**Driverless orchard sprayer**

**Who needs it and why**
- Large citrus growers and spraying contractors, who lack drivers for night and shift work. The machine drives itself between the tree rows and carries spray into the canopy on an air stream.
- Volume: 40 a year.

**Spraying**
- Carries 4000 L of spray, mixed beforehand and filled through the station's 2 inch cam coupling.
- Carries at least 300 L of clean water to rinse itself.
- Treats canopies from 1 m to 3.2 m high on both sides at once, and their tops from above.
- Air: at least 15 m³/s in all, leaving at 35 m/s or more. Liquid: at least 60 L/min.
- The direction of the outlets can be set by hand, 15° up and down.

**Driving**
- Rows stand 7 m apart. It turns into the next row in one sweep.
- At most 2.9 m wide up to 2 m above the ground, driving straight while spraying.
- 1.3 m/s in the rows, 18 km/h between blocks.
- Full, it climbs 15 % on soft ground.
- All wheels stay loaded over ruts and ridges of 80 mm.
- Runs 6 hours without refuelling or charging.
- At most 7.5 t empty.

**Safety and surroundings**
- People may walk in the rows. Nothing hard may reach a person before the machine has stopped, forward or backward.
- Distances to moving blades follow ISO 13857.
- Dust, rain, strong sun and spray chemicals. Electrical enclosures to IP54.

**Open**
- Layout, drive, materials, processes and suppliers.

---

**What the rows ask**

Empty mass at the limit is 7.5 t. With 4 t of spray and about 0.65 t of rinse water, fuel and oil, I design for 12.15 t, or 3.0 t a wheel if shared evenly. On a 15 % slope with 8 % rolling resistance it needs 12,150 × 9.81 × 0.228 = 27 kN of pull.

The turn settles the steering. Rows 7 m apart mean a radius of 3.5 m. With a 3.2 m wheelbase and 36° of lock, front steering alone turns the middle of its fixed axle at 3.2/tan 36° + 0.6 = 5.0 m. Steering all four wheels gives 1.6/tan 36° + 0.6 = 2.8 m. So every wheel steers.

For energy I compare a battery with a diesel. At about 70 kW, six hours take 420 kWh, which weighs 2.8 t at 150 Wh/kg and pushes the machine past 7.5 t. A 98 kW diesel burns about 26 L/h at full power, so 175 L lasts 6.7 hours.

**Moving the air**

One large fan is the usual answer. But 15 m³/s at 30 m/s needs a trunk of 0.5 m², 0.8 m across, up the tower and over hinges to the tree tops. Instead I put a fan at each outlet group. Hydraulic motors would take pressure hoses over every hinge, so each fan gets its own electric motor.

Eight heads carry three mouths each. Three heads a side stand 1230 mm apart with mouths at 415 mm, so nine outlets follow each other almost evenly from 0.8 to 4.2 m. Two more heads hang on hinged arms. With the root at 80° and the elbow at −50° they blow almost straight down from 3.7 m.

A finger is 150 mm wide inside its mouth. Three at 40 m/s pass 3 × 0.0177 × 40 = 2.1 m³/s. The jets hold 2.0 kW, and the motor gives 14.6 N m at 3600 rpm, or 5.5 kW. The rotor is 464 mm across, 4.5 mm clear of its steel ring.

At 320 heads a year, cowl and duct are rotationally moulded in HDPE. Their size scatters by about 1 %, so they sit with 3 mm of play on the ring, over foam tape and shoulder screws. The rotor is injection-moulded in glass-filled polyamide, its mould parted along the backs of the blades. The motor housing is a finned aluminium extrusion, the guard welded steel wire.

**Tower and arms**

The heads right and left stand 620 mm behind and ahead of the mast, because their inlets overlap on the centre line. The upper mast is a 160 × 8 mm square tube that runs 400 mm into the 200 mm lower one. I estimate 8.5 kN m at the collar per g of sway; over 222 cm³ that is 38 MPa. Raised arms add to it, so fatigue at the collar's weld must be worked out in that position before release.

An arm with its head weighs about 1.4 kN m on its root, and I ask for 3.5 kN m to cover jolts. A 63/32 mm cylinder at 160 bar pulls 37 kN. Its shortest lever, at −10°, is 113 mm, which gives 4.2 kN m. The elbow's 50/28 mm cylinder gives 3.4 kN m at its worst end against 2.5. Load-holding valves keep both up. The arms turn on 25 mm pins in bronze bushes.

**Wheels that steer, spring and drive**

A rigid rear axle would lean the tower: 80 mm under one wheel, over a 1.95 m track, moves the top heads 150 mm sideways. I give each wheel a sliding strut on its steering axis instead, with ±100 mm of travel. An air spring with a height valve keeps the machine level as the tank empties.

The tyre runs 375 mm outside the strut. At 30 kN it bends the 100 mm shaft with 11.3 kN m, or 115 MPa in 42CrMo4. Braking and side forces come on top; with them, fatigue where the shaft leaves its boss is still to be calculated. The two PTFE-lined bushes, 332 mm apart, carry 34 kN each, about 7 MPa.

For steering I allow 5 kN m. The cylinder pulls 8.1 kN m straight ahead and 5.1 at the lock where its lever is shortest. That is only 2 % over a guess: the torque needed there must be measured, full and on soft ground, and a larger bore fitted if it is higher. The climb asks 27/4 × 0.65 = 4.4 kN m a wheel; the bought hydraulic wheel drive, with planetary reducer, roller bearings and spring brake, is rated at 6.5.

**Frame and tank**

Two 250 × 100 × 8 mm rails run the full 6 m. The tank and the side tanks, about 5.2 t, stand on two cross walls between the axles. That bends the rails with 27 kN m, or 44 MPa over 608 cm³. At 40 machines a year I want no dies here: tube is sawn, S355 plate is laser-cut, and all of it is welded.

A moulded polyethylene tank would suit the chemicals, but our shop moulds nothing above 1 m³. I weld it from 4 mm stainless sheet, painted outside. Its section of 2.36 m² over 1.94 m, less the raked corner, leaves about 4.2 m³ inside. Two baffles still the liquid, and ribs hold the flat ends. The smaller rinse and fuel tanks are moulded. The hood is aluminium sheet; the glossy flanks are vacuum-formed ASA on rubber-ringed screws, so that they can grow in the sun.

**Power, cables and hoses**

The engine drives a gearbox with a 55 kW generator and the pumps. Eight fans need 44 kW, and the 650 V link carries at most 76 A in 25 mm² cores up to the inverters on the tower. Their cold plate sheds heat through a cooler behind the box. Each cable enters through its own grommet. Hoses and cables hang in a loop at every hinge and wheel. The 280 L/min diaphragm pump feeds 24 nozzles of 3 L/min; the rest stirs the tank.

**Building and servicing it**

The frame is welded and painted, then gets its struts and wheel drives. Engine, gearbox and generator drop in as one unit, and the pumps are bolted on there; cabinet, spray tank and small tanks follow, then the covers. The tower is built aside, craned on and held by eight M20 screws, and its heads are hung after that. Hatches, screwed panels and box doors open for service.

**Check against the brief**

- **Spray and rinse water:** met, about 4.2 m³ to the brim and 350 L. The 2 inch cam coupling for filling sits on the left rail.
- **Canopy:** met from the side, 0.8 to 4.2 m. From above, the arms blow down from 3.7 m but then reach only 2.4 m out from the machine's middle, over the near edge of the trees. With the root at 60° and the elbow at 10° they must blow outward instead, from 4.5 m onto a 3.2 m top 3.4 m out; how well that covers the tops is to be tested.
- **Air:** 17 m³/s at 40 m/s by calculation; to be tested.
- **Liquid:** met, 72 L/min.
- **Aim:** met for one head at a time, ±15°. Missed for neighbours turned toward each other, which touch beyond about 8° each. Heads 1.45 m apart would cure it, but on a taller tower and with 0.62 m between two heads' outlets instead of 0.40, so no longer evenly: does the buyer need that?
- **Turn:** met, 2.8 m radius.
- **Width:** met, 2.28 m over the tyres and 2.6 m with the low heads aimed 20° up. The level arms span 5.6 m higher up and don't fold inside the body, so gates need care.
- **Speed:** 21 km/h between blocks, met at the wheel drives' 86 rpm. In the rows 1.5 m/s is met on the level. On 15 % with all fans at full power only about 27 kW reaches the wheels, so it slows to 1.0 m/s: missed there. The fans must then slow to nine tenths: 15.3 m³/s at 36 m/s remain, and 44 × (1 − 0.9³) = 12 kW cover the 8 kW lacking. That is only 2 % more air than asked, and the bars that the mouths still need will take some: to be tested at that fan speed.
- **Climb:** met in torque. A rear tyre carries an estimated 3.1 t of its 3.25 t on the level and passes that rating on the slope. The tyre supplier must approve this at row speed.
- **Ruts:** met, ±100 mm.
- **Running time:** met, 6.7 hours at full power.
- **Mass:** estimated at 5.8 to 6.5 t; to be weighed.
- **Contact, forward:** the foam bumper yields 385 mm, and a stop from 1.5 m/s in 360 mm needs 3.1 m/s² from the first touch, and more after any delay. To be tested, full, on wet ground. From 21 km/h the same braking takes about 5.5 m, so between blocks only the lidar's 8 m field can stop it in time; that must be proved at full speed, delay included. The bumper is as wide as the tyres when they point straight ahead. Low heads that are aimed up stand as much as 160 mm outside it, and a front tyre at full lock about 270 mm: missed there. The scanners under bumper and tail must stop the machine before any touch, in fields that reach past raised heads, turned tyres and the tail's swing in a bend; what the tyres hide from them is to be checked.
- **Contact, backward:** missed. The tail has scanners and a 0.5 m/s limit, but no soft bumper. It needs one behind the rear heads, with scanner fields as in front; the rear tyres' load must be worked out again.
- **ISO 13857:** the inlet guard's gaps of 13 and 15 mm are met, as the blades are over 120 mm away. The mouths, 850 mm from the blades, are wider than the openings in the standard's table and must be assessed. A bar across each, beside the nozzle's spray, must leave gaps under 120 mm, for which the table asks 850. As the mouldings scatter by about 1 %, or 8 mm, the fingers must be moulded longer and cut so that 850 mm remain from bar to blades. The engine's fan is missed: the side panels' 8 mm slots keep fingers out, but an arm can reach up under the hood, which is open below, and over the panel. A wire guard must enclose it.
- **IP54:** to be tested.
- **Dust, rain, sun and chemicals:** not shown yet. Paint, seals, HDPE ducts and polyamide rotors must be tried in the buyer's spray mixtures and under strong sun.

**What comes next**

1. Draw and test what Contact and ISO 13857 ask; the model below lacks it and can't be released before, nor until fatigue at the mast's collar and in the strut shafts is worked out and the tyre supplier has approved the rear tyres' new load.
2. Then set and test arms and fans as Canopy and Speed ask, which it lacks too.
3. Put Aim's question to the buyer.

design.py (build123d, millimetres) builds the pieces and their assembly, and ends with product, the parts list, where each made piece names the folder of its shop programs. Its other words: bodies: what moves as one, the first standing still; joins: how the copies of a body hold; joints: a tree, each at 0 in the pose drawn; stops: copies that meet at the end of a range; loops: pins that close a linkage; rolls: how it runs on the floor; springs: their two ends; cables: drawn only; order: each copy with the way it comes from, and how far; show: about six seconds of the product at work; along: threaded on before the wire is fixed; carries: the load of its use; yearly: how many are made in a year; spec: the ratings, loads, sizes and flows of such a product; drives: what moves each axis; tools: tool points with their payload; tolerances: datums, sizes and fits that matter, by piece. Part 1 of 6:

FILE: design.py
"""Driverless orchard sprayer: a four-wheeled carrier with a 4000 L tank and a rear tower of eight three-fingered fan heads.
x is to the right, y forward, z up; the origin is on the ground under the rear axle."""
from functools import cache
from math import acos, atan2, cos, degrees, hypot, pi, radians, sin, sqrt, tan

from build123d import *


# ---------------------------------------------------------------- sizes: fastenings
PITCH = {3: 0.5, 6: 1, 8: 1.25, 10: 1.5, 12: 1.75, 16: 2, 20: 2.5}  # ISO metric coarse
TAP_DRILL = {3: 2.5, 6: 5, 8: 6.8, 10: 8.5, 12: 10.2, 16: 14, 20: 17.5}
CLEAR = {3: 3.4, 6: 6.6, 8: 9, 10: 11, 12: 13.5, 16: 17.5, 20: 22}  # ISO 273, medium
HEXAGON = {8: (13, 5.3), 10: (16, 6.4), 12: (18, 7.5), 16: (24, 10), 20: (30, 12.5)}  # across flats, head height
SINK_D = 22.4  # the head of ISO 10642 M10
PRESS, BIG_PRESS = 0.06, 0.1  # interference up to 40 mm across, and over it
CLINCH_D = 8.7  # the shank of a self-clinching nut M6
LEAD = 1  # lead-in chamfer
# Screws up to M8 and the thin nuts are A2-70, larger ones class 10.9 in zinc flake; those without a lock nut are set with thread locker.

# ---------------------------------------------------------------- sizes: fan head (z along the air, origin between the trunnions)
RING_D, RING_T, RING_Z = 485, 6, (-70, 95)
BAND = 32  # half of the bare ring between cowl and duct
SHELL = 5  # wall of cowl and duct
SHELL_PLAY, TAPE_W, TAPE_T = 3, 20, 4.5  # foam tape takes up the mouldings' scatter of 1 %
SHELL_SCREW_D, SHELL_HOLE, SHELL_THREAD_L = 8, 9, 7  # the screws' shoulders seat on the steel
COLLAR_R = RING_D / 2 + SHELL_PLAY + SHELL
COWL_R, COWL_FRONT, COWL_BACK, COWL_THROAT = 365, -212, -172, -142
COWL_BELL_R, COWL_EDGE_R = 70, 14
COWL_SCREW_Z, DUCT_SCREW_Z, GUARD_SCREW_Z = -50, 65, -201
SOCKET_R, SOCKET_D, SOCKET_THREAD_L, SOCKET_OUT = 328, 20, 18, 36  # the motor's connector in the cowl's back
MOUTH_Z, MOUTH_R, MOUTH_PITCH, MOUTH_BORE, MOUTH_DEPTH = 880, 80, 415, 153, 8
CUFF_Z = 810  # from this crease on, each finger is a plain round cuff
TRUNK = [(COLLAR_R, 125), (216, 250), (122, 430), (92, 560), (83, 720), (MOUTH_R, CUFF_Z)]  # radius, z
FINGER = [(100, -30, 236, 140), (200, -18, 292, 182), (300, 4, 350, 190), (400, 28, 402, 174), (500, 72, 446, 150),
          (600, 150, 478, 125), (700, 248, 494, 101), (760, 300, 497, 88), (CUFF_Z, MOUTH_PITCH - MOUTH_R, MOUTH_PITCH + MOUTH_R, MOUTH_R)]  # z, inner x, outer x, half depth
FIN = [(270, 235), (426, 252, 22), (426, 306, 22), (340, 410)]
FIN_W, FIN_R, FIN_EYE = 36, 12, (398, 280)
CROTCH_R, FIN_BLEND_R = 10, 4
NOZZLE_Z, NOZZLE_THREAD, TEE_Z = 840, 16, 105
VANE_T, VANE = 3, [(58, -164), (88, -164), (RING_D / 2 - RING_T, -70), (RING_D / 2 - RING_T, -38), (58, -128)]  # radius, z
MOUNT_D, MOUNT_T, MOUNT_BORE, MOUNT_Z = 176, 6, 100.4, -170
BOSS_D, TRUNNION_D, TRUNNION_PLAY = 40, 20, 0.1
HOOP_T, HOOP_W = 6, 24
HOOP_R = COWL_R - SHELL - SHELL_PLAY
RIB_R, RIB_W, RIB_T = HOOP_R - HOOP_T, 18, 3
GUARD_KNEE, GUARD_TIP = -322, -425
WIRE_D, WIRE_START, WIRE_BAND_TURNS, WIRE_CONE_TURNS, WIRE_EYE_R = 5, -215, 6, 17, 25  # gaps of 13 and 15, ISO 13857
SPOKE_D, SPOKE_BEND_R, SPOKE_END_R, SPOKE_ANGLE = 4, 8, 100, 30  # two thin wires between each pair of ribs tie the turns together

# fan motor, 5.5 kW (z from the mounting face
MOTOR_D, MOTOR_L, MOTOR_TUBE_BORE, MOTOR_PCD = 156, 150, 126, 143
MOTOR_FINS, MOTOR_FIN_H, MOTOR_FIN_T = 28, 22, (4, 2.5)  # two are left out, for the gland and the stator's pin; thickness at root and tip
SHIELD_T, SHIELD_SPIGOT, SHIELD_BOSS_D, SHIELD_BOSS_L, PILOT_D, PILOT_L = 12, 5, 70, 21, 100, 8
STATOR_D, STATOR_BORE, STATOR_SEAT, STACK, WINDING = 130, 80, 96, 65, 18
STATOR_PIN_D, STATOR_PIN_L, STATOR_KEYWAY = 6, 16, 3.5
BEARING_BORE, BEARING_D, BEARING_W = 25, 52, 15  # 6205-2RS, clearance C3
SEAL_D, SEAL_W = 47, 7
GLAND_Z = -36
STACK_Z = -SHIELD_T - MOTOR_L + STATOR_SEAT
FRONT_BEARING_Z = -SHIELD_T - SHIELD_BOSS_L
REAR_BEARING_Z = -SHIELD_T - MOTOR_L + SHIELD_BOSS_L - BEARING_W
WAVE_H = 3  # the front bearing slides in its seat against a wave spring; the rear one takes that and the fan's thrust
CORE_D, COLLAR_D, COLLAR_L, STUB_D, STUB_Z, STUB_L = 32, 36, 22, 19, 112, 60  # the hub is clamped on the shoulder behind the stub
KEY_W, KEY_L, KEY_SEAT, KEYWAY_TO, KEY_PLAY = 6, 36, 3.5, STUB_D / 2 + 2.8, 0.03  # DIN 6885 A 6 x 6
KEY_Z = STUB_Z + 5 + KEY_L / 2
HUB_D, HUB_L, HUB_FLANGE_D, HUB_FLANGE_T, HUB_PILOT_D, HUB_PCD = 46, 58, 110, 10, 42, 84
ROTOR_R, ROTOR_T, BLADES, BLADE_T, BLADE_ARC, BLADE_Z = 232, 3.5, 7, 3, 41, (-22, 28)  # the blades are centred on the web
CUP_R, CUP_BORE_R, CUP_HALF, CUP_LEDGE, ROTOR_DRAFT = 100, 96, 31, 0.2, 0.6
ROTOR_RIBS, ROTOR_RIB_T, ROTOR_RIB_R = 14, 2.6, 57
CLAMP_T = 5

# yoke, carrier and stay
YOKE_W, YOKE_H, YOKE_T, YOKE_DROP, YOKE_TAIL = 40, 60, 3, 355, 35
YOKE_R = 310
YOKE_DRAIN_D, YOKE_DRAIN_AT = 8, (7, 15)  # beside the post: degrees from the lowest point, and off the middle
LOW_PIVOT, LOW_YOKE_HALF, LOW_YOKE_R = 150, 260, 130  # the low heads hang from trunnions above their axis
YOKE_GUSSET_T, YOKE_GUSSET_HALF, YOKE_GUSSET_L, ARM_GUSSET_HALF = 5, 92, 125, 160
GUSSET_SLOT_L, GUSSET_SLOT_W, GUSSET_SLOT_AT = 60, 10, 60  # for a slot weld to the post
STAY_D, STAY_L, STAY_Y, STAY_BEND_R, STAY_LEG, STAY_PLAY = 12, 405, 42, 20, 66, 0.2
SWIVEL_D, SWIVEL_L, EAR_T = 28, 62, 8
SWIVEL_PLAY = 0.6  # end play on the ear, whose plate is as rolled and coated
TOWER_SWIVEL, ARM_SWIVEL = (570, 150), (610, 215)  # across and along the head
AIM = 20

# ---------------------------------------------------------------- sizes: tower
MAST_Y, STAGGER, HEAD_X = -1610, 620, 250
LOW_Z, LEVEL = 1280, 1230
CARRIER_Z = (LOW_Z + LEVEL / 2, LOW_Z + 1.5 * LEVEL)
FOOT_Z, FOOT_TOP, FOOT_W, FOOT_T, SOLE_T = 400, 1100, 480, 20, 12
FOOT_BOLTS = [(x, z) for x in (-150, 150) for z in (70, 260, 450, 630)]
FOOT_RIB_X, FOOT_RIB_T = 205, 10
LOW_MAST, LOW_MAST_T, STEP_Z, STEP_T = 200, 8, 1780, 12
MAST, MAST_T, MAST_TOP = 160, 8, 3450
MAST_FOOT, SPIGOT_T = STEP_Z - 400, 20  # the upper mast runs on through the step, down to a plate inside the lower one
PLUG_D, PLUG_X = 18, 45  # two plug welds in each wall hold that plate, and are ground flush
CARRIER_H, CARRIER_W, CARRIER_T, CARRIER_X = 120, 60, 4, (40, 290)
BEAM, BEAM_T, BEAM_SHIFT = 100, 4, 100
SADDLE = 0.4  # by which a round yoke sinks into the mouth of its post
LOW_YOKE_DROP = YOKE_DROP - LOW_PIVOT - SADDLE
POST_L = LEVEL / 2 - YOKE_DROP - YOKE_W / 2 - CARRIER_H / 2 + SADDLE
CROSS_HALF, CHEEK_T, KNEE_T, KNEE_Y = 520, 10, 8, 55
BOX_W, BOX_H, BOX_D, BOX_T, BOX_R, BOX_AT = 500, 650, 135, 2.5, 3, (-110, 2455)
DOOR_LIP, DOOR_PLAY, DOOR_HOLE = 28, 2, 10  # the lips stand clear all round; four shoulder screws place the door
DOOR_POST, DOOR_POST_L = 25, 25
GASKET_W, GASKET_T = 30, 8  # foam, squeezed to 5.5
COLD_PLATE_T, COLD_STUB_D, COLD_STUBS = 12, 16, [(-160, -215), (-90, -215)]  # in the cabinet, a module's foot and the bulkhead shut these holes
STUB_SEAL_D, STUB_SEAL_CORD, STUB_GROOVE = 20, 2.5, (3.4, 2)  # an O-ring round each stub; its groove's width and depth
CHILLER, CHILLER_X, CHILLER_BASE = (225, 540, 150), -127.5, 10  # the inverters' cooler, behind the tower's box
CHILLER_BOLTS = [(CHILLER_X + x, y) for x in (-97.5, 97.5) for y in (-292, 292)]
BOX_BOLTS = [(x, y) for x in (60, 160) for y in (-300, 300)]
DOOR_SCREWS = [(s * (BOX_W / 2 - BOX_T - DOOR_POST / 2), u * (BOX_H / 2 - BOX_T - DOOR_POST / 2)) for s in (-1, 1) for u in (-1, 1)]
ENTRY_L, ENTRY_T, ENTRY_HOLES, ENTRY_PITCH, ENTRY_BOLT, ENTRY_AT = 268, 5, 12, 22, 144, (-70, 78)
TOWER_ROWS, CABINET_ROWS = (0,), (-ENTRY_PITCH / 2, ENTRY_PITCH / 2)  # of grommets in each entry plate
GROMMET = 18  # each takes one cable, or is blind
MODULE_SLOTS = [(x, y) for y in range(-215, 170, 96) for x in (-118, 118)]
MODULE_L, MODULE_W, MODULE_BOLT, MODULE_FOOT, MODULE_STUD_L = 216, 90, 100, 7.5, 35
TOWER_MODULES = ["Inverter"] * 4 + ["DC distributor", "Signal hub"] + ["Inverter"] * 4
CABINET_MODULES = ["Navigation computer", "Vehicle controller", "Safety controller", "Radio modem", "Fuse box", "Stop receiver"]
MODULE_H = {"DC distributor": 48, "Signal hub": 40, "Inverter": 56, "Navigation computer": 68, "Vehicle controller": 46, "Safety controller": 44, "Radio modem": 36, "Fuse box": 50,
            "Stop receiver": 42}
BOARD_L, BOARD_W, BOARD_T, BOARD_AT, STANDOFF_L = 150, 90, 2.4, (-118, 273), 10  # its terminals have room for ferrules beside the inverters
BOARD_HOLES = [(x, y) for x in (-70, 70) for y in (-40, 40)]
BANK_Z, BANK_PITCH, BANK_BOLTS = 1520, 50, [(y, z) for y in (-45, 45) for z in (-215, 215)]

# arms (x, z)
ROOT, ELBOW, ARM_HEAD, ARM_TILT = (620, 3570), (1180, 3490), (2360, 3375), 24
ROOT_RANGE, ELBOW_RANGE = (-10, 80), (-50, 10)
ROOT_BASE = (50, 3700)
LUG, KNUCKLE = (134, 134), (510, 230)  # from the root
FORK = (420, 150)  # from the elbow
INNER_W, INNER_H, INNER_T, INNER_X, INNER_Z, INNER_PLATE_T = 120, 140, 4, (60, 480), -40, 6
CHORD, CHORD_T, OUTER_PLATE_T = 40, 3, 5
LOWER_CHORD, UPPER_CHORD = ((45, 6), (450, 63)), (470, 132)
YOKE_ROOT = (ARM_HEAD[0] - ELBOW[0] - (YOKE_DROP + YOKE_W / 2) * cos(radians(ARM_TILT)), ARM_HEAD[1] - ELBOW[1] + (YOKE_DROP + YOKE_W / 2) * sin(radians(ARM_TILT)))
PIN_D, PIN_PLAY, PIN_PROUD, PIN_HEAD_D, PIN_HEAD_L, PIN_THREAD, PIN_THREAD_L, TOMMY_D = 25, 0.15, 0.4, 38, 14, 20, 29, 6
HINGE_D, BUSH_D, BUSH_L, BUSH_FLANGE_D, BUSH_FLANGE_T, END_PLAY = 60, 32, 34, 44, 6.5, 0.5
EYE_D, EYE_W, EYE_GAP, LUG_T, SPACER_D = 54, 39, 40, 12, 36
BIG_RAM, SMALL_RAM = (63, 75, 32, 275), (50, 60, 28, 260)  # bore, barrel, rod, stroke
RAM_DEAD, RAM_NECK, RAM_CAP, RAM_PISTON, RAM_GLAND = 180, 42, 54, 36, 40

# ---------------------------------------------------------------- sizes: wheel corner (x outboard, origin on the ground under the kingpin)
WHEELBASE, KINGPIN_X = 3200, 600
TYRE_D, TYRE_W, WHEEL_X, LUGS, LUG_H = 1300, 330, 375, 20, 40
AXLE_Z = TYRE_D / 2
RIM_D, RIM_W, RIM_LIP, RIM_WELL, RIM_T, DISC_X, DISC_T = 614, 254, 43, 14, 6, 330, 14  # 10.00VA-24, semi-drop centre
STUDS, STUD_D, STUD_PCD, WHEEL_BORE = 10, 22, 335, 281  # ISO 4107
WHEEL_NUT, WHEEL_NUT_PLATE = (32, 27), (46, 6)  # DIN 74361 H: across flats and height; its captive pressure plate
STEER, TRAVEL = 36, 100
DRIVE_X, DRIVE_SPIGOT, DRIVE_PCD, DRIVE_BOLTS = 150, 230, 275, 8
KNUCKLE_T, KNUCKLE_HALF, KNUCKLE_LOW, KNUCKLE_TOP, KNUCKLE_BACK = 25, 165, 470, 920, -105
SHELF_T, SHELF_Z, SIDE_T = 20, (800, 900), 12
SKID_T, SKID_X, SKID_Z, SKID_BOLTS = 4, (-130, 190), (340, 580), [(40, 545), (100, 545)]
STRUT_D, STRUT_PLAY, STRUT_FOOT, STRUT_PCD = 100, 0.15, 795, 64
DOWEL_D, DOWEL_L, DOWEL_PCD = 16, 50, 70  # four of them pass the steering torque from the seat to the shaft
KNUCKLE_BOSS_D, KNUCKLE_BOSS_L, CROSS_PIN_D = 160, KNUCKLE_TOP - STRUT_FOOT, 20  # the shaft's foot is shrunk in and pinned
BUFFER_D, BUFFER_T = 160, 15  # it meets the sleeve at the travel's end, and gives 5 under the static load and 8 in a hard bump
REBOUND_T, REBOUND_NOTCH = 25, 26  # a second buffer under the spring's seat meets the sleeve's cap at full droop, and gives 11 when the wheel drops
BUFFER_BORE = STRUT_D + 16
OVERTRAVEL = BUFFER_T  # air spring and damper are still free where the buffer would be flat
SLEEVE_D, SLEEVE_BORE, SLEEVE_L, NECK_D, NECK_L, CAP_PCD = 170, 102, 390, 156, 35, 136
SLEEVE_Z = KNUCKLE_TOP + BUFFER_T + TRAVEL
GUIDE_D, GUIDE_L, WIPER_D, WIPER_L, V_RING = 105, 50, 112, 8, 8
CAP_D, CAP_T, THRUST_D, THRUST_FLANGE_D, THRUST_T = 220, 20, 168, 196, 4
# The dust seals are drawn free, under their seats' size and higher than their gaps: bore, outside, height
UPPER_SEAL, LOWER_SEAL = (THRUST_FLANGE_D - 2, THRUST_FLANGE_D + 14, THRUST_T + 0.6), (SLEEVE_D - 4, SLEEVE_D + 2 * V_RING, V_RING + 1.2)
STEER_T, LEVER, STEER_BASE = 30, 220, (-587, 300)
STEER_Z = SLEEVE_Z + SLEEVE_L - THRUST_T - STEER_T
COLUMN_D, COLUMN_R, COLUMN_BUSH_D, COLUMN_FLANGE_D, COLUMN_BUSH_L, PLATE_T, PLATE_CORNER = 50, 185, 58, 68, 40, 25, 50
COLUMN_PLAY, COLUMN_SINK, COLUMN_TOMMY_D = 0.25, 6, 10  # each column stands in a milled seat
COLUMNS = [(COLUMN_R * cos(radians(a)), COLUMN_R * sin(radians(a))) for a in (60, 180, 300)]
SEAT_Z = SLEEVE_Z + SLEEVE_L + CAP_T + TRAVEL + REBOUND_T
SPRING_D, SPRING_H, PISTON_D, PISTON_SCREWS = 300, 260, 200, [(0, -75), (0, 75)]
AIR_STUD_D, AIR_STUD_L, AIR_NUT = 30, 27, (46, 12)  # the stud above the crown, and its nut DIN 936: across flats, height
DAMPER_X, DAMPER_D, DAMPER_Z, DAMPER_BOLTS, DAMPER_STUD = 190, 54, (-190, 120), [(0, -42), (0, 42)], 43  # z from the seat's top
CROWN_Z = SEAT_Z + PLATE_T + SPRING_H
BLOCK_AT, BLOCK_W, BLOCK_L, SPACER_L, SPACER_Y = (50, -26), 20, 50, 360, 80
NECK_PLAY = 0.25
CLAMP_HOLES = [(-20, 125), (-20, -125), (120, 0)]

RAIL_W, RAIL_H, RAIL_T, RAIL_X, RAIL_Z, RAIL_L = 100, 250, 8, 250, 520, 6000
RAIL_TOP, RAIL_IN, RAIL_OUT = RAIL_Z + RAIL_H, RAIL_X - RAIL_W / 2, RAIL_X + RAIL_W / 2
RAIL_Y = MAST_Y + LOW_MAST / 2 + 2 * FOOT_T
NOSE_Y = RAIL_Y + RAIL_L
TIE_W, TIE_H, TIE_Y, TIE_Z, TIE_BOLT = 100, 100, (-700, 1490, 4440), 590, 165
BRACE, BRACE_T, BRACE_RUN, BRACE_Y, GUSSET_X = 60, 4, 440, (-590, 2200), 222
PORTAL_T, PORTAL_TOP, PORTAL_WINDOW = 10, STEER_Z - EYE_GAP - LUG_T, (260, 270, 865)
WEB_X, WEB_WINDOW, PORTAL_RUN, WING_Z = 277, (124, 160, 920), 235, SLEEVE_Z + 20  # webs and gussets lie in one plane, just inside the rails' outer walls
BULKHEAD_T, BULKHEAD_Y, SIDE_X, CRADLE_RUN = 8, (930, 2056), 850, 480
PAN_T, PAN_Y, LIP, TRAY_T = 4, (700, 2200), 60, 4
DECK_T, DECK_Y = 10, (2360, 2860)
BUMPER_W, BUMPER_HALF = 150, KINGPIN_X + WHEEL_X + TYRE_W / 2  # as wide as the tyres
BRACKET_T, BRACKET_Y, BRACKET_W, HOOD_POST_Z = 8, (2400, 3600), 72, RAIL_Z + 40  # posts and arms are of the braces' section
NOSE_POST_AT, NOSE_ARM_D = (450, NOSE_Y - BRACE / 2), 40  # two more posts, on the bumper's back, hold the hood's nose against sway
PUMP_AT, PUMP_SHELF_Z, PUMP_SHELF_T = (400, -1250), RAIL_TOP, 10
PUMP_BOLTS = [(x, y) for x in (-55, 55) for y in (-135, 135)]
FLAP_W, FLAP_H, FLAP_T, FLAP_Y = 130, 470, 8, -1000
PUMP_SHELF_BACK = -200
TAP_AT, TAP_BOLTS, TAP_BODY = (35, -100), [(-25, 0), (25, 0)], (110, -25, 22)  # the pump's drain tap: its foot on the shelf's back, and its body from there

# ---------------------------------------------------------------- sizes: tanks and covers
TANK_Y, TANK_Z, TANK_T = (380, 2320), (1330, 2930), 4  # welded from sheet, as the shop moulds nothing over 1 m3
KEEL_HALF, KEEL_SLOPE, BILGE_X, ROOF_X = 330, 20, 872, 640
TANK_RAKE = ((380, 2080), (860, 2930))  # y, z
LID_Y, MANHOLE_D, MANHOLE_BORE, FILLER_D = 1320, 460, 380, 50
WALL_RIB_W, WALL_RIB_END, WALL_RIB_X, RIB_PAD = 110, 55, 430, (60, 90)
BAFFLE_Y, BAFFLE_Z, BAFFLE_WAY, BAFFLE_WAY_Z = (1030, 1670), (1420, 2800), (900, 800, 200), 2130
FLANK_CENTRE, FLANK_R, SHOULDER_R = (-3400, 1350), 4390, 170
CREASE = [(955, 1850, 1860), (922, 380, 2115), (890, 1100, 1530)]  # three points of the facet under the crease
FAIRING_T, FAIRING_EDGE_R, FAIRING_DRAFT, FAIRING_INSET, FAIRING_GAP, FAIRING_BOLT_Y = 4, 35, 5, 4, 0.3, TANK_Y[1] - 120
FAIRING_LOW_AT = (1250, 1640)  # y, z: a third screw holds the lower edge
FAIRING_HOLE, FAIRING_SLEEVE, FAIRING_SLEEVE_L = 32, (13, 18), FAIRING_T + 0.5  # each screw clamps a sleeve in a rubber ring, so that the fairing can grow in the sun
FAIRING_WASHER = (13.5, 44, 4)  # ISO 7094
POST_D, KEEL_BOSS_L = 40, 32
BADGE_D, BADGE_AT, BEZEL_T, BEZEL_SKIRT = 330, (970, 2470), 3, 34
BEZEL_SLEEVE_L = FAIRING_SLEEVE_L + BEZEL_T
TANK_BOLTS, SUMP_Y = [(x, y) for x in (-150, 150) for y in (790, 1250, 1960)], 800
SUMP_D, AGITATOR_AT, LEVEL_AT, RINSE_AT = 60, (-120, 560), (120, 620), (-250, 2740)
RINSE_D, RINSE_T, RINSE_Y, RINSE_STUB, RINSE_STEM = 33.7, 2, (880, 1320, 1950), 30, 16  # a pipe beside the manway, with a nozzle in each compartment
INSERT_D, INSERT_L, HOSE_PORT, CAN_PORTS = 32, 26, 26, (320, 600)
OUTLET_D, RINSE_HOSE = 52, 40
OIL_T, OIL_R, OIL_HOLE, OIL_PORT, OIL_PORT_Y = 3, 3, 64, 52, 1600  # the oil tank is as large as the moulded ones
CAN, CAN_WALL, CAN_R, CAN_X, CAN_Y, CAN_FILLER, CAN_BOLTS = (520, 530, 720), 8, 40, 570, (1218, 1768), 150, (-150, 150)
HOOD_Y, HOOD_Z, HOOD_WALL, HOOD_BOLT_Z = (TANK_Y[1] + 15, 4760), 1480, 3, 1520  # the nose ends behind the canopy scanner's window
HOOD_X, HOOD_WAIST = 985, (895, 2350)
HOOD_BROW, HOOD_NOSE, HOOD_TAPER = 2950, (4700, 1960), (3720, 470)
HATCH, HATCH_AT, HATCH_LAP = (560, 400), (560, 300), 30  # a vented service hatch in each cheek
ROOF_FITTINGS = {"Satellite antenna": [(-400, 2450), (400, 2450)], "Beacon": [(0, 2450)], "Radio antenna": [(200, 2450), (-200, 2450)]}
SKIRT_T, SKIRT_L, SKIRT_BULGE, SKIRT_BOLTS = 2, 1200, 55, (1003, 1493, 1983)
NUT_BAR, HAND_HOLE = (1030, 24, 8), (240, 90)
COVER_T, COVER_HALF, COVER_Y, COVER_Z, COVER_R = 2, 850, (-330, 365), (1440, 1930), 40
LAMP_X, LAMP_Z = (400, 600), 1740
STAND_X, STAND_PAD, STAND_BOLTS = 250, (80, 180, 8), (-65, 65)  # the stands are of the braces' section
BEARER, BEARER_T, BEARER_Y, STRAP_T = 40, 4, (-280, 340), 10  # a frame under the roof, outside the struts' swing
REAR_STOP_AT, SIDE_STOP_Z = (760, 1540), 1200
PANEL_T, PANEL_Y, PANEL_BOLTS, GRILLE_BOLTS = 3, (3634, 4700), (3720, 4080, 4455), (860, 1400)
PANEL_TAB_AT = (PANEL_Y[0] + 14, GRILLE_BOLTS[1])  # a tab on the hood's post holds the panel's rear edge
PANEL_SLOT_W = 8  # no finger reaches the engine's fan, ISO 13857
GRILLE_T, GRILLE_D = 4, 60

# ---------------------------------------------------------------- sizes: power pack and fittings
CRANK_Z, FLYWHEEL_Y, ENGINE_L = 1030, 3730, 770
SAE3_D, SAE3_PILOT, SAE3_PCD = 451, 409.6, 428.6  # SAE J617 no. 3
SAE3_BOLTS = [(SAE3_PCD / 2 * cos(radians(a)), SAE3_PCD / 2 * sin(radians(a))) for a in (-45, -15, 15, 45, 135, 165, 195, 225)]  # eight of its twelve screws
ENGINE_FEET, ENGINE_PAD, ISOLATOR_H = (3630, 4200), (80, 90, 15), 40  # under gearbox and engine; the pack's centre of mass lies at 3830
FOOT_LEVEL = RAIL_TOP + ENGINE_PAD[2] + ISOLATOR_H
GEARBOX_L, GENERATOR_Z, PUMP_Z = 165, 1685, 885  # the front steering cylinder's pin is drawn out under the generator
SAE_C_PILOT, SAE_C_BOLTS = 127, [(x, y) for x in (-57.25, 57.25) for y in (-57.25, 57.25)]  # SAE J744 C, four bolts
SAE_A_PILOT, SAE_A_BOLTS = 82.55, [(-53.2, 0), (53.2, 0)]  # SAE J744 A
GENERATOR_BOLTS = [(x, y) for x in (-135, 135) for y in (-135, 135)]
TANDEM_L = 480
SUCTION_D, SUCTION_Z = 62, 735  # bore 50: 1.2 m/s for both pumps' 137 L/min
ENGINE_TOP, TOP_BOLT, TOP_UNITS = 560, 190, {"Air filter": (-140, 300), "Muffler": (140, 300)}
COOLER, COOLER_CORE, COOLER_BOLTS = (580, 110, 940), (540, 780), [(x, y) for x in (-335, 335) for y in (-35, 35)]
ENGINE_FAN_Z, SHROUD_R, SHROUD_L = 230, 275, 60
COOLER_HOSES = [(40, -100, 1570), (40, -110, 915), (60, -190, 1555), (60, 190, 1555)]  # coolant and charge air: diameter, x, z
DECK_UNITS = {"Battery": (0, 2470, 270), "Valve block": (-150, 2730, 125), "Rectifier": (150, 2730, 125)}  # x, y, half the bolt pitch
TAILPIPE_D, TAILPIPE_X, TAILPIPE_Z = 76, 480, 1420
FOOT_PAD = 8
SCANNER_X, STOP_X, CANOPY_SCANNER_Z = 780, 520, 705
SEAT_W, SEAT_HALF, SEAT_T, SEAT_DROP = 66, 88, 8, 60  # the four safety scanners hang under frame and bumper, and look out 346 over the ground
LIDAR_Z, LIDAR_D, LIDAR_L, LIDAR_BOLTS = 1395, 100, 95, [(-65, 0), (65, 0)]  # it looks down over the soft bumper, for what lies on the ground
EDGE_D, EDGE_FOAM, EDGE_Z, EDGE_BOLTS = 550, (420, 620), 640, (-1080, -650, -220, 220, 650, 1080)  # it yields 385 and is still ahead of all that is hard; a stop from 1.5 m/s takes 360
EDGE_SLOT_L = 16  # its back plate has slots
REAR_SCANNER_Y, FILL_Y, FILL_H, FEET = -1340, -825, 50, [(0, -50), (0, 50)]
CABINET_Z = 1050
RESERVOIR_D, RESERVOIR_L, UNLOADER_D, UNLOADER_L, UNLOADER_Y = 220, 540, 50, 70, -140  # the unloader and safety valve hang in the reservoir's inlet
HOSE_WAY, HOSE_WAY_Z = (320, 110), 652  # the window in every cross wall of the frame

# ---------------------------------------------------------------- sketches that many pieces share
UP = (Align.CENTER, Align.CENTER, Align.MIN)
DOWN = (Align.CENTER, Align.CENTER, Align.MAX)


def outline(*corners):
    """A flat outline through corners (x, y); a third number rounds that corner."""
    if sum(a[0] * b[1] - a[1] * b[0] for a, b in zip(corners, corners[1:] + corners[:1])) < 0:
        corners = corners[::-1]
    with BuildSketch() as s:
        Polygon(*[c[:2] for c in corners], align=None)
        for x, y, *radius in corners:
            if radius and radius[0]:
                fillet(s.vertices().sort_by_distance((x, y, 0))[0], radius[0])
    return s.sketch


def belt(*circles):
    """The outline that runs anticlockwise round circles (x, y, r); a negative r is a hollow, 0 a sharp corner."""
    runs = []
    for (x0, y0, r0), (x1, y1, r1) in zip(circles, circles[1:] + circles[:1]):
        a = atan2(y1 - y0, x1 - x0) - acos((r0 - r1) / hypot(x1 - x0, y1 - y0))
        runs.append((Vector(x0 + r0 * cos(a), y0 + r0 * sin(a)), Vector(x1 + r1 * cos(a), y1 + r1 * sin(a))))
    with BuildSketch() as s:
        with BuildLine():
            for (a, b), (c, _) in zip(runs, runs[1:] + runs[:1]):
                Line(a, b)
                if (c - b).length > 1e-6:
                    TangentArc(b, c, tangent=b - a)
        make_face()
    return s.sketch


def sides(corners, t):
    """Both faces of a wall t thick that lies to the left of a line of corners (x, y, inside radius)."""
    points = [Vector(c[0], c[1]) for c in corners]
    ways = [(b - a).normalized() for a, b in zip(points, points[1:])]
    near, far = [], []
    for corner, p, a, b in zip(corners, points, ways[:1] + ways, ways + ways[-1:]):
        q = p + Vector(-a.Y - b.Y, a.X + b.X) * (t / (1 + a.dot(b)))
        r, left = corner[2] if len(corner) > 2 else 0, a.cross(b).Z > 0
        near.append((p.X, p.Y, r and r + t * left))
        far.append((q.X, q.Y, r and r + t * (not left)))
    return near, far


def band(corners, t):
    """The section of such a wall."""
    near, far = sides(corners, t)
    return outline(*near, *far[::-1])


def hollow(w, h, wall):
    """The section of a rectangular hollow section, EN 10219."""
    with BuildSketch() as s:
        RectangleRounded(w, h, 2 * wall)
        RectangleRounded(w - 2 * wall, h - 2 * wall, wall, mode=Mode.SUBTRACT)
    return s.sketch


def stepped(z, *steps):
    """Half the section of a round piece that starts at z: each step is (diameter, length)."""
    corners = [(0, z)]
    for d, length in steps:
        corners += [(d / 2, z), (d / 2, z + length)]
        z += length
    return Plane.XZ * outline(*corners, (0, z))


def mirrored(*corners):
    """The corners of a right half, followed by those of the left."""
    return *corners, *[(-x, *rest) for x, *rest in corners[::-1]]


def on(point, normal=(0, 0, 1), x=None):
    """A place whose z axis is that normal."""
    return Plane(origin=point, z_dir=normal, x_dir=x).location


def ring_of(count, radius, z=0, start=0, normal=(0, 0, 1)):
    """Places on a bolt circle."""
    return [Rot(0, 0, start + 360 * k / count) * on((radius, 0, z), normal) for k in range(count)]


def radial(radius, z, start=45):
    """Four places round a shell, looking outward."""
    return ring_of(4, radius, z, start, (1, 0, 0))


def rims(part, *rims):
    """The round edges about z that are given as (diameter, z)."""
    return [e for e in part.edges().filter_by(GeomType.CIRCLE) for d, z in rims
            if abs(e.radius - d / 2) < 1e-3 and (e.arc_center - Vector(0, 0, z)).length < 1e-3]


@cache
def tapped(d, depth):
    """What a tap of that size and its drill take away, down from z = 0."""
    with BuildPart() as p:
        Cylinder(d / 2, depth, align=DOWN)
        Cylinder(TAP_DRILL[d] / 2, depth + 2 * PITCH[d], align=DOWN)
    return p.part


@cache
def wall_hole(d, wall):
    """A hole through one wall, from a place on its outside."""
    with BuildPart() as p:
        Cylinder(d / 2, 2 * wall + 4)
    return p.part


def boss(d, length, mitre, thread, depth):
    """A length of round bar that hangs from its tapped end at z = 0."""
    with BuildPart() as p:
        Cylinder(d / 2, length + d, align=DOWN)
        split(bisect_by=Plane((0, 0, -length), z_dir=(-sin(radians(mitre)), 0, cos(radians(mitre)))))
        add(tapped(thread, depth), mode=Mode.SUBTRACT)
    return p.part


# ---------------------------------------------------------------- fan head
@cache
def make_fan_ring():
    with BuildPart() as p:
        with BuildSketch(Plane.XY.offset(RING_Z[0])):
            Circle(RING_D / 2)
            Circle(RING_D / 2 - RING_T, mode=Mode.SUBTRACT)
        extrude(amount=RING_Z[1] - RING_Z[0])
        with Locations(*radial(RING_D / 2, COWL_SCREW_Z), *radial(RING_D / 2, DUCT_SCREW_Z)):
            add(wall_hole(6, RING_T), mode=Mode.SUBTRACT)
    return p.part


@cache
def make_vane():
    with BuildPart() as p:
        extrude(outline(*VANE), VANE_T)
    return p.part


@cache
def make_motor_mount():
    with BuildPart() as p:
        Cylinder(MOUNT_D / 2, MOUNT_T, align=UP)
        Hole(MOUNT_BORE / 2)
        with PolarLocations(MOTOR_PCD / 2, 4, 45):
            Hole(CLEAR[6] / 2)
    return p.part


BOSS_L = YOKE_R - YOKE_W / 2 - TRUNNION_PLAY - RING_D / 2
LOW_BOSS_L = LOW_YOKE_HALF - YOKE_W / 2 - TRUNNION_PLAY - sqrt((RING_D / 2) ** 2 - LOW_PIVOT ** 2)
LOW_BOSS_MITRE = 90 - degrees(acos(2 * LOW_PIVOT / RING_D))


@cache
def make_trunnion_boss():
    return boss(BOSS_D, BOSS_L, 0, 16, 27)


@cache
def make_low_trunnion_boss():
    return boss(BOSS_D, LOW_BOSS_L, LOW_BOSS_MITRE, 16, 27)


COWL_LINE = [(COWL_R, COWL_FRONT), (COWL_R, COWL_BACK, COWL_EDGE_R - SHELL), (COLLAR_R, COWL_THROAT, COWL_BELL_R), (COLLAR_R, -BAND)]
COWL_SLOPE = (COWL_THROAT - COWL_BACK) / (COWL_R - COLLAR_R)
SOCKET = on((0, SOCKET_R, COWL_BACK + (COWL_R - SOCKET_R) * COWL_SLOPE), (0, COWL_SLOPE, 1), (1, 0, 0))


@cache
def make_inlet_cowl():
    with BuildPart() as p:
        revolve(Plane.XZ * band(COWL_LINE, SHELL), Axis.Z)
        with Locations(*radial(COLLAR_R, COWL_SCREW_Z), *radial(COWL_R, GUARD_SCREW_Z, 0)):
            add(wall_hole(SHELL_HOLE, SHELL), mode=Mode.SUBTRACT)
        with Locations(SOCKET):
            add(wall_hole(SOCKET_D + 0.5, SHELL), mode=Mode.SUBTRACT)
    return p.part


def finger(wall):
    """An outer finger, or with a wall the room inside it: a loft through ovals, and its cuff."""
    ovals = []
    for k, (z, inner, outer, depth) in enumerate(FINGER):
        a, b = FINGER[max(k - 1, 0)], FINGER[min(k + 1, len(FINGER) - 1)]
        lean = [wall * hypot(1, (z < CUFF_Z) * (b[i] - a[i]) / (b[0] - a[0])) for i in (1, 2, 3)]
        inner, outer, depth = inner + lean[0], outer - lean[1], depth - lean[2]
        points = [((inner + outer) / 2 - (outer - inner) / 2 * cos(i * pi / 8), depth * sin(i * pi / 8), z + wall * (k == 0)) for i in range(16)]
        ovals.append(Face(Wire([Edge.make_spline([Vector(q) for q in points], periodic=True, parameters=list(range(17)))])))
    with BuildPart() as p:
        loft(ovals)
        extrude(ovals[-1], MOUTH_Z - CUFF_Z, dir=(0, 0, 1))
    return p.part


def fin(wall):
    """The hollow lug on a finger's back that takes the stay."""
    with BuildPart() as p:
        with BuildSketch(Plane.XZ):
            add(outline(*FIN))
            offset(amount=-wall)
        extrude(amount=FIN_W / 2 - wall, both=True)
        fillet([e for e in p.edges() if abs(e.center().Y) > 1 and e.center().X > FIN[3][0]], FIN_R - wall)
    return p.part


def duct_body(wall=0):
    """The duct as a solid, or with a wall the room inside it."""
    with BuildPart() as p:
        with BuildSketch(Plane.YZ):
            with BuildLine():
                waist = Spline(*TRUNK, tangents=((0, 1), (0, 1)), mode=Mode.PRIVATE)
                points = [waist @ (k / 16) + (waist % (k / 16)).rotate(Axis.Z, 90) * wall for k in range(17)]
                Spline(*points, tangents=((0, 1), (0, 1)))
                Polyline(points[-1], (MOUTH_R - wall, MOUTH_Z), (0, MOUTH_Z), (0, BAND), (COLLAR_R - wall, BAND), points[0])
            make_face()
        revolve(axis=Axis.Z)
        for limb, blend in ((finger(wall), CROTCH_R), (fin(wall), FIN_BLEND_R)):
            with PolarLocations(0, 2):
                add(limb)
            fillet(p.edges(Select.NEW).filter_by(GeomType.BSPLINE), blend + wall)
    return p.part


NOZZLES = [on((x, -MOUTH_R, NOZZLE_Z), (0, -1, 0), (1, 0, 0)) for x in (-MOUTH_PITCH, 0, MOUTH_PITCH)]
FIN_EYES = [on((s * FIN_EYE[0], FIN_W / 2, FIN_EYE[1]), (0, 1, 0)) for s in (-1, 1)]
TEE = on((0, -COLLAR_R, TEE_Z), (0, -1, 0), (1, 0, 0))


@cache
def make_finger_duct():
    with BuildPart() as p:
        add(duct_body())
        add(duct_body(SHELL), mode=Mode.SUBTRACT)
        add([at * wall_hole(SHELL_HOLE, SHELL) for at in radial(COLLAR_R, DUCT_SCREW_Z)]
            + [at * wall_hole(NOZZLE_THREAD, SHELL) for at in NOZZLES] + [TEE * wall_hole(8, SHELL)]
            + [at * wall_hole(STAY_D + STAY_PLAY, FIN_W) for at in FIN_EYES]
            + [Pos(x, 0, MOUTH_Z) * wall_hole(MOUTH_BORE, MOUTH_DEPTH - 2) for x in (-MOUTH_PITCH, 0, MOUTH_PITCH)], mode=Mode.SUBTRACT)
    return p.part


@cache
def make_guard_hoop():
    with BuildPart() as p:
        with BuildSketch(Plane.XY.offset(COWL_FRONT)):
            Circle(HOOP_R)
            Circle(RIB_R, mode=Mode.SUBTRACT)
        extrude(amount=HOOP_W)
        with Locations(*radial(HOOP_R, GUARD_SCREW_Z, 0)):
            add(wall_hole(6, HOOP_T), mode=Mode.SUBTRACT)
    return p.part


def guard_rib(slot_side):
    """Two ribs cross in a halved joint at the guard's tip."""
    foot, inner = COWL_FRONT + HOOP_W, RIB_R - RIB_W
    with BuildPart() as p:
        with BuildSketch():
            add(outline((0, GUARD_TIP), (RIB_R, GUARD_KNEE), (RIB_R, foot), (inner, foot), (inner, GUARD_KNEE + 0.75 * RIB_W, 10), (0, GUARD_TIP + 1.2 * RIB_W)))
            mirror(about=Plane.YZ)
            with Locations((0, GUARD_TIP + 0.6 * RIB_W + slot_side * RIB_W)):
                Rectangle(RIB_T + 0.2, 2 * RIB_W, mode=Mode.SUBTRACT)
        extrude(amount=RIB_T)
    return p.part


@cache
def make_inner_guard_rib():
    return guard_rib(-1)


@cache
def make_outer_guard_rib():
    return guard_rib(1)


def wire_nodes():
    """Where the guard's spiral crosses the first rib, as (x, z): it runs in half circles from each to the next."""
    slope, clear = atan2(GUARD_KNEE - GUARD_TIP, RIB_R), WIRE_D / 2 + 0.1
    outer = RIB_R + clear
    cone = lambda r: GUARD_TIP + r * tan(slope) - clear / cos(slope)
    band_nodes = [(outer, WIRE_START + (cone(outer) - WIRE_START) * k / (2 * WIRE_BAND_TURNS)) for k in range(2 * WIRE_BAND_TURNS)]
    cone_nodes = [(r := outer + (WIRE_EYE_R - outer) * k / (2 * WIRE_CONE_TURNS), cone(r)) for k in range(2 * WIRE_CONE_TURNS + 1)]
    return [Vector(r * (-1) ** k, 0, z) for k, (r, z) in enumerate(band_nodes + cone_nodes)]


@cache
def make_guard_wire():
    nodes = wire_nodes()
    with BuildPart() as p:
        with BuildLine() as spiral:
            for k, (a, b) in enumerate(zip(nodes, nodes[1:])):
                TangentArc(a, b, tangent=(0, (-1) ** k, 0))
        with BuildSketch(Plane(nodes[0], z_dir=(0, 1, 0))):
            Circle(WIRE_D / 2)
        sweep(path=spiral.wire())
    return p.part


def spoke_line():
    """The corners of a spoke's centre line, as (radius, z): it lies under the spiral, from the hoop round the knee."""
    slope, r = atan2(GUARD_KNEE - GUARD_TIP, RIB_R), RIB_R - SPOKE_D / 2
    return [Vector(r, 0, COWL_FRONT + HOOP_W), *[Vector(x, 0, GUARD_TIP + x * tan(slope) + SPOKE_D / 2 / cos(slope)) for x in (r, SPOKE_END_R)]]


@cache
def make_guard_spoke():
    with BuildPart() as p:
        with BuildLine() as line:
            FilletPolyline(*spoke_line(), radius=SPOKE_BEND_R)
        with BuildSketch(Plane(spoke_line()[0])):
            Circle(SPOKE_D / 2)
        sweep(path=line.wire())
    return p.part


def motor_profile():
    """The corners of the housing's extruded section; its fins lie along the air."""
    root, tip = [t / 2 for t in MOTOR_FIN_T]
    foot, top = sqrt((MOTOR_D / 2) ** 2 - root ** 2), MOTOR_D / 2 + MOTOR_FIN_H
    fin = [Vector(foot, -root), Vector(top, -tip), Vector(top, tip), Vector(foot, root)]
    return [tuple(q.rotate(Axis.Z, 360 * k / MOTOR_FINS))[:2] for k in range(MOTOR_FINS) for q in (fin if 4 * k % (2 * MOTOR_FINS) != MOTOR_FINS else fin[::3])]


STATOR_PIN = on((0, -MOTOR_D / 2, STACK_Z - STACK / 2), (0, -1, 0))


@cache
def make_motor_housing():
    with BuildPart() as p:
        extrude(outline(*motor_profile()), -MOTOR_L)
        Hole(MOTOR_TUBE_BORE / 2)
        Cylinder(STATOR_D / 2, SHIELD_SPIGOT + 1, align=DOWN, mode=Mode.SUBTRACT)
        with Locations((0, 0, -MOTOR_L)):
            Cylinder(STATOR_D / 2, STATOR_SEAT, align=UP, mode=Mode.SUBTRACT)
        chamfer(rims(p, (STATOR_D, 0), (STATOR_D, -MOTOR_L)), LEAD / 2)
        with Locations(*ring_of(4, MOTOR_PCD / 2, 0, 45), *ring_of(4, MOTOR_PCD / 2, -MOTOR_L, 45, (0, 0, -1))):
            add(tapped(6, 21), mode=Mode.SUBTRACT)
        for place, d in ((on((0, MOTOR_D / 2, GLAND_Z), (0, 1, 0)), 16), (STATOR_PIN, STATOR_PIN_D)):
            add(Pos(0, 0, SHIELD_T) * place * wall_hole(d, (MOTOR_D - MOTOR_TUBE_BORE) / 2), mode=Mode.SUBTRACT)
    return p.part


def shield(seat_d, seat, *outside):
    """An end shield: boss with the bearing seat, spigot and flange, whose outer face is z = 0."""
    with BuildPart() as p:
        revolve(stepped(FRONT_BEARING_Z, (SHIELD_BOSS_D, SHIELD_BOSS_L - SHIELD_SPIGOT), (STATOR_D - 0.06, SHIELD_SPIGOT), (MOTOR_D, SHIELD_T), *outside), Axis.Z)
        revolve(stepped(FRONT_BEARING_Z, (seat_d, seat), (BEARING_D - 8, 4)), Axis.Z, mode=Mode.SUBTRACT)
        chamfer(rims(p, (seat_d, FRONT_BEARING_Z), (STATOR_D - 0.06, -SHIELD_T - SHIELD_SPIGOT), (MOTOR_D, 0)), LEAD / 2)
        with PolarLocations(MOTOR_PCD / 2, 4, 45):
            Hole(CLEAR[6] / 2)
    return p.part


@cache
def make_front_shield():
    with BuildPart() as p:
        add(shield(BEARING_D + 0.01, BEARING_W + WAVE_H, (PILOT_D, PILOT_L)))  # H6
        Hole((BEARING_D - 8) / 2)
        with Locations((0, 0, PILOT_L)):
            Cylinder(SEAL_D / 2, SEAL_W, align=DOWN, mode=Mode.SUBTRACT)
        chamfer(rims(p, (SEAL_D, PILOT_L), (PILOT_D, PILOT_L)), LEAD / 2)
    return p.part


@cache
def make_rear_shield():
    return shield(BEARING_D - 0.015, BEARING_W)  # M6, as the aluminium grows more than the ring


SEAT_D, MAGNET_SEAT_D = BEARING_BORE + 0.01, CORE_D + 0.03  # k5 and p6


@cache
def make_motor_shaft():
    core, seal = REAR_BEARING_Z + BEARING_W, PILOT_L + 4
    with BuildPart() as p:
        revolve(stepped(REAR_BEARING_Z, (SEAT_D, BEARING_W), (MAGNET_SEAT_D, STACK_Z - core), (COLLAR_D, COLLAR_L), (CORE_D, FRONT_BEARING_Z - STACK_Z - COLLAR_L),
                        (SEAT_D, seal - FRONT_BEARING_Z), (SEAT_D - 0.2, STUB_Z - seal), (STUB_D - 0.03, STUB_L)), Axis.Z)
        chamfer(rims(p, (SEAT_D, REAR_BEARING_Z), (MAGNET_SEAT_D, core), (STUB_D - 0.03, STUB_Z + STUB_L)), LEAD / 2)
        chamfer(rims(p, (SEAT_D - 0.2, STUB_Z)), 0.3)
        with Locations((0, 0, STUB_Z + STUB_L)):
            add(tapped(8, 20), mode=Mode.SUBTRACT)
        with BuildSketch(Plane((STUB_D / 2 - KEY_SEAT, 0, KEY_Z), x_dir=(0, 0, 1), z_dir=(1, 0, 0))):
            SlotOverall(KEY_L, KEY_W)
        extrude(amount=KEY_W, mode=Mode.SUBTRACT)
    return p.part


@cache
def make_rotor_hub():
    top = HUB_L + ROTOR_T
    with BuildPart() as p:
        revolve(stepped(0, (HUB_D, HUB_L - HUB_FLANGE_T), (HUB_FLANGE_D, HUB_FLANGE_T), (HUB_PILOT_D - 0.1, ROTOR_T)), Axis.Z)
        Hole(STUB_D / 2)
        chamfer(rims(p, (STUB_D, 0), (HUB_D, 0), (HUB_PILOT_D - 0.1, top)), LEAD / 2)
        Box(KEYWAY_TO, KEY_W + KEY_PLAY, top, align=(Align.MIN, Align.CENTER, Align.MIN), mode=Mode.SUBTRACT)
        with PolarLocations(HUB_PCD / 2, 4, 45):
            Hole(6 / 2)
    return p.part


@cache
def blade_teeth():
    """All that lies behind the blades: a ring of twisted ramps, along which the rotor's mould is parted."""
    spoke = lambda a, z: Rot(0, 0, a) * (Plane.XZ * outline((60, z), (310, z), (310, 130), (60, 130))).face()
    with BuildPart() as tooth:
        loft([spoke(0, BLADE_Z[0]), spoke(BLADE_ARC, BLADE_Z[1]), spoke(360 / BLADES, BLADE_Z[0])], ruled=True)
    with BuildPart() as p:
        with PolarLocations(0, BLADES):
            add(tooth.part)
    return p.part


CUP_MID = ROTOR_T / 2
CUP_Z, CUP_TAPER = (CUP_MID - CUP_HALF, CUP_MID + CUP_HALF), CUP_HALF * tan(radians(ROTOR_DRAFT))

def rotor_drum(front):
    """The rim's outside ahead of the blades or behind them: each is drafted toward its own half of the mould."""
    r, grow = (CUP_R + CUP_LEDGE, 2 * CUP_TAPER) if front else (CUP_R, -2 * CUP_TAPER)
    with BuildPart() as p:
        revolve(Plane.XZ * outline((0, CUP_Z[0]), (r, CUP_Z[0]), (r + grow, CUP_Z[1]), (0, CUP_Z[1])), Axis.Z)
    return p.part


@cache
def rotor_pocket(side):
    """The room on one side of the web, between the ribs that tie the rim to it."""
    web, end = CUP_MID + side * ROTOR_T / 2, CUP_MID + side * CUP_HALF
    with BuildPart() as rib:
        with BuildSketch(Plane.YZ.offset(ROTOR_RIB_R)):
            add(outline(*mirrored((ROTOR_RIB_T / 2, web), (ROTOR_RIB_T / 2 - CUP_TAPER, end))))
        extrude(amount=CUP_R - ROTOR_RIB_R)
        extrude(Plane.XZ * outline((ROTOR_RIB_R, web), (CUP_R, web), (CUP_R, end)), ROTOR_RIB_T, both=True, mode=Mode.INTERSECT)
    with BuildPart() as p:
        revolve(Plane.XZ * outline((0, web), (CUP_BORE_R, web, 1), (CUP_BORE_R + CUP_TAPER, end), (0, end)), Axis.Z)
        with PolarLocations(0, ROTOR_RIBS, BLADE_ARC / 2):
            add(rib.part, mode=Mode.SUBTRACT)
    return p.part


@cache
def rotor_body():
    """Drum and blades, ahead of the parting."""
    polar = lambda r, a: (r * cos(radians(a)), r * sin(radians(a)))
    with BuildPart() as blade:
        extrude(outline(polar(80, 1), polar(300, 1), polar(300, BLADE_ARC - 1), polar(80, BLADE_ARC - 1)), 60, both=True)
        Cylinder(ROTOR_R, 120, mode=Mode.INTERSECT)
        add(Pos(0, 0, -BLADE_T) * blade_teeth(), mode=Mode.INTERSECT)
    with BuildPart() as p:
        add(rotor_drum(True))
        with PolarLocations(0, BLADES):
            add(blade.part)
        add(blade_teeth(), mode=Mode.SUBTRACT)
    return p.part


ROTOR_HOLES = [(0, 0, HUB_PILOT_D)] + [(at.position.X, at.position.Y, CLEAR[6]) for at in ring_of(4, HUB_PCD / 2, 0, 45)]


@cache
def make_fan_rotor():
    with BuildPart() as p:
        add(rotor_body())
        add(rotor_drum(False))
        add([rotor_pocket(-1), rotor_pocket(1)], mode=Mode.SUBTRACT)
        for x, y, d in ROTOR_HOLES:
            with Locations((x, y)):
                Hole(d / 2)
    return p.part


@cache
def make_rotor_clamp():
    """Spreads the screws' load over the rotor's plastic, and holds the hub on the shaft."""
    with BuildPart() as p:
        Cylinder(HUB_FLANGE_D / 2, CLAMP_T, align=UP)
        Hole(CLEAR[8] / 2)
        with PolarLocations(HUB_PCD / 2, 4, 45):
            Hole(CLEAR[6] / 2)
    return p.part


def yoke(half, drop, radius):
    """A U of rectangular tube round the head; the trunnions lie on y, its back toward +x."""
    with BuildPart() as p:
        with BuildLine() as line:
            Line((-YOKE_TAIL, -half), (drop - radius, -half))
            if radius < half:
                JernArc((drop - radius, -half), (1, 0), radius, 90)
                Line((drop, radius - half), (drop, half - radius))
                JernArc((drop, half - radius), (0, 1), radius, 90)
            else:
                JernArc((drop - radius, -half), (1, 0), radius, 180)
            Line((drop - radius, half), (-YOKE_TAIL, half))
        sweep(Plane.YZ.offset(-YOKE_TAIL) * Pos(-half, 0) * hollow(YOKE_W, YOKE_H, YOKE_T), line.wire())
        with Locations(on((0, 0, 0), (0, 1, 0))):
            Hole(TRUNNION_D / 2)
    return p.part


YOKE_DRAIN = Pos(YOKE_DROP - YOKE_R, 0) * Rot(0, 0, YOKE_DRAIN_AT[0]) * on((YOKE_R + YOKE_W / 2, 0, YOKE_DRAIN_AT[1]), (1, 0, 0))


@cache
def make_yoke():
    with BuildPart() as p:
        add(yoke(YOKE_R, YOKE_DROP, YOKE_R))
        add(YOKE_DRAIN * wall_hole(YOKE_DRAIN_D, YOKE_T), mode=Mode.SUBTRACT)
    return p.part


@cache
def make_yoke_cap():
    """Shuts the end of a yoke that points upward"""
    with BuildPart() as p:
        with BuildSketch():
            RectangleRounded(YOKE_H - YOKE_T, YOKE_W - YOKE_T, 1.5 * YOKE_T)
        extrude(amount=YOKE_T)
    return p.part


@cache
def make_low_yoke():
    return yoke(LOW_YOKE_HALF, LOW_YOKE_DROP, LOW_YOKE_R)


@cache
def make_yoke_gusset():
    """The heart-shaped plate over the joint of a yoke and its post; the origin is the middle of the yoke's back."""
    with BuildPart() as p:
        extrude(belt((0, -YOKE_GUSSET_L, 22), (YOKE_GUSSET_HALF, 8, 20), (0, YOKE_R, YOKE_W / 2 - YOKE_R - 3), (-YOKE_GUSSET_HALF, 8, 20)), YOKE_GUSSET_T)
        with BuildSketch():
            with Locations((0, -GUSSET_SLOT_AT)):
                SlotOverall(GUSSET_SLOT_L, GUSSET_SLOT_W, rotation=90)
        extrude(amount=YOKE_GUSSET_T, mode=Mode.SUBTRACT)
    return p.part


@cache
def make_arm_gusset():
    """Fills the corner between an arm and its yoke; it lies as the yoke does."""
    centre, r, side = YOKE_DROP - YOKE_R, YOKE_R + YOKE_W / 2, CHORD / 2 + OUTER_PLATE_T
    end, tip = centre + r + YOKE_GUSSET_L, centre + sqrt(r ** 2 - ARM_GUSSET_HALF ** 2)
    with BuildPart() as p:
        with BuildSketch():
            add(outline((YOKE_R, side), (end, side), (end, side + 10), (tip + 12, ARM_GUSSET_HALF), (YOKE_R, ARM_GUSSET_HALF)))
            with Locations((centre, 0)):
                Circle(r, mode=Mode.SUBTRACT)
        extrude(amount=YOKE_GUSSET_T)
    return p.part


@cache
def make_stay_rod():
    """It lies along x; its short leg, along -z, is the pin in the duct's fin."""
    with BuildPart() as p:
        with BuildLine() as line:
            FilletPolyline((STAY_L, 0, 0), (0, 0, 0), (0, 0, -STAY_LEG), radius=STAY_BEND_R)
        with BuildSketch(Plane.YZ.offset(STAY_L)):
            Circle(STAY_D / 2)
        sweep(path=line.wire())
    return p.part


@cache
def make_stay_swivel():
    """z = 0 bears on the ear; a screw in its end clamps the rod."""
    rod_z, tip = STAY_Y - EAR_T / 2, -EAR_T - SWIVEL_PLAY - 18
    with BuildPart() as p:
        revolve(stepped(tip, (12, 14), (9.4, 4), (15.9, EAR_T + SWIVEL_PLAY), (SWIVEL_D, SWIVEL_L)), Axis.Z)
        chamfer(rims(p, (12, tip), (SWIVEL_D, SWIVEL_L)), LEAD)
        with Locations((0, 0, SWIVEL_L)):
            Cylinder(8 / 2, SWIVEL_L - rod_z, align=DOWN, mode=Mode.SUBTRACT)
        with Locations(on((0, 0, rod_z), (1, 0, 0))):
            Hole((STAY_D + STAY_PLAY) / 2)
    return p.part


# ---------------------------------------------------------------- tower
def tube(w, h, wall, length, start=0, end=0, holes=()):
    """A sawn hollow section along z, with mitres about y; holes: (place on its outside, diameter)."""
    with BuildPart() as p:
        extrude(Pos(0, 0, -w) * hollow(w, h, wall), length + 2 * w)
        split(bisect_by=Plane((0, 0, 0), z_dir=(-tan(radians(start)), 0, 1)))
        split(bisect_by=Plane((0, 0, length), z_dir=(tan(radians(end)), 0, -1)))
        for place, d in holes:
            add(place * wall_hole(d, wall), mode=Mode.SUBTRACT)
    return p.part


@cache
def make_lower_mast():
    bank = [(on((-LOW_MAST / 2, y, BANK_Z + z - FOOT_Z), (-1, 0, 0)), 8) for y, z in BANK_BOLTS]
    plugs = [(at * Pos(x, 0), PLUG_D) for at in [Rot(0, 0, a) * on((LOW_MAST / 2, 0, MAST_FOOT - SPIGOT_T / 2 - FOOT_Z), (1, 0, 0), (0, 1, 0)) for a in range(0, 360, 90)] for x in (-PLUG_X, PLUG_X)]
    return tube(LOW_MAST, LOW_MAST, LOW_MAST_T, STEP_Z - FOOT_Z, holes=bank + plugs)


@cache
def make_upper_mast():
    box = [(on((BOX_AT[0] + x, -MAST / 2, BOX_AT[1] + z - MAST_FOOT), (0, -1, 0)), 8) for x, z in BOX_BOLTS]
    return tube(MAST, MAST, MAST_T, MAST_TOP - MAST_FOOT, holes=box)


@cache
def make_mast_step():
    """A collar round the upper mast; with the spigot plate it takes the tower's moment as two side forces."""
    with BuildPart() as p:
        with BuildSketch():
            RectangleRounded(LOW_MAST + 24, LOW_MAST + 24, 20)
            RectangleRounded(MAST + 0.4, MAST + 0.4, 2 * MAST_T, mode=Mode.SUBTRACT)
        extrude(amount=STEP_T)
    return p.part


@cache
def make_mast_spigot():
    with BuildPart() as p:
        with BuildSketch():
            RectangleRounded(LOW_MAST - 2 * LOW_MAST_T - 0.4, LOW_MAST - 2 * LOW_MAST_T - 0.4, 2 * LOW_MAST_T)
        extrude(amount=SPIGOT_T)
        Hole(50)  # drain
    return p.part


@cache
def make_mast_sole():
    with BuildPart() as p:
        extrude(outline(*mirrored((FOOT_W / 2, LOW_MAST / 2 + FOOT_T), (FOOT_W / 2, -LOW_MAST / 2 - 15, 40))), SOLE_T)
        Hole(20)  # drain
    return p.part


@cache
def make_foot_plate():
    with BuildPart() as p:
        extrude(outline(*mirrored((FOOT_W / 2, 0), (FOOT_W / 2, FOOT_TOP - FOOT_Z, 30))), FOOT_T)
        with Locations(*FOOT_BOLTS):
            Hole(CLEAR[20] / 2)
    return p.part


@cache
def make_foot_rib():
    with BuildPart() as p:
        extrude(outline((0, 0), (170, 0), (170, 90, 40), (50, FOOT_TOP - FOOT_Z - 20, 20), (0, FOOT_TOP - FOOT_Z - 20)), FOOT_RIB_T)
    return p.part


BEAM_RUN = STAGGER - MAST / 2 - CARRIER_W / 2
BEAM_MITRE = degrees(atan2(BEAM_SHIFT, BEAM_RUN))


@cache
def make_carrier_beam():
    return tube(BEAM, BEAM, BEAM_T, hypot(BEAM_RUN, BEAM_SHIFT), BEAM_MITRE, BEAM_MITRE)


@cache
def make_carrier_head():
    return tube(CARRIER_W, CARRIER_H, CARRIER_T, CARRIER_X[1] - CARRIER_X[0])


@cache
def make_yoke_post():
    return tube(YOKE_H, YOKE_W, YOKE_T, POST_L)
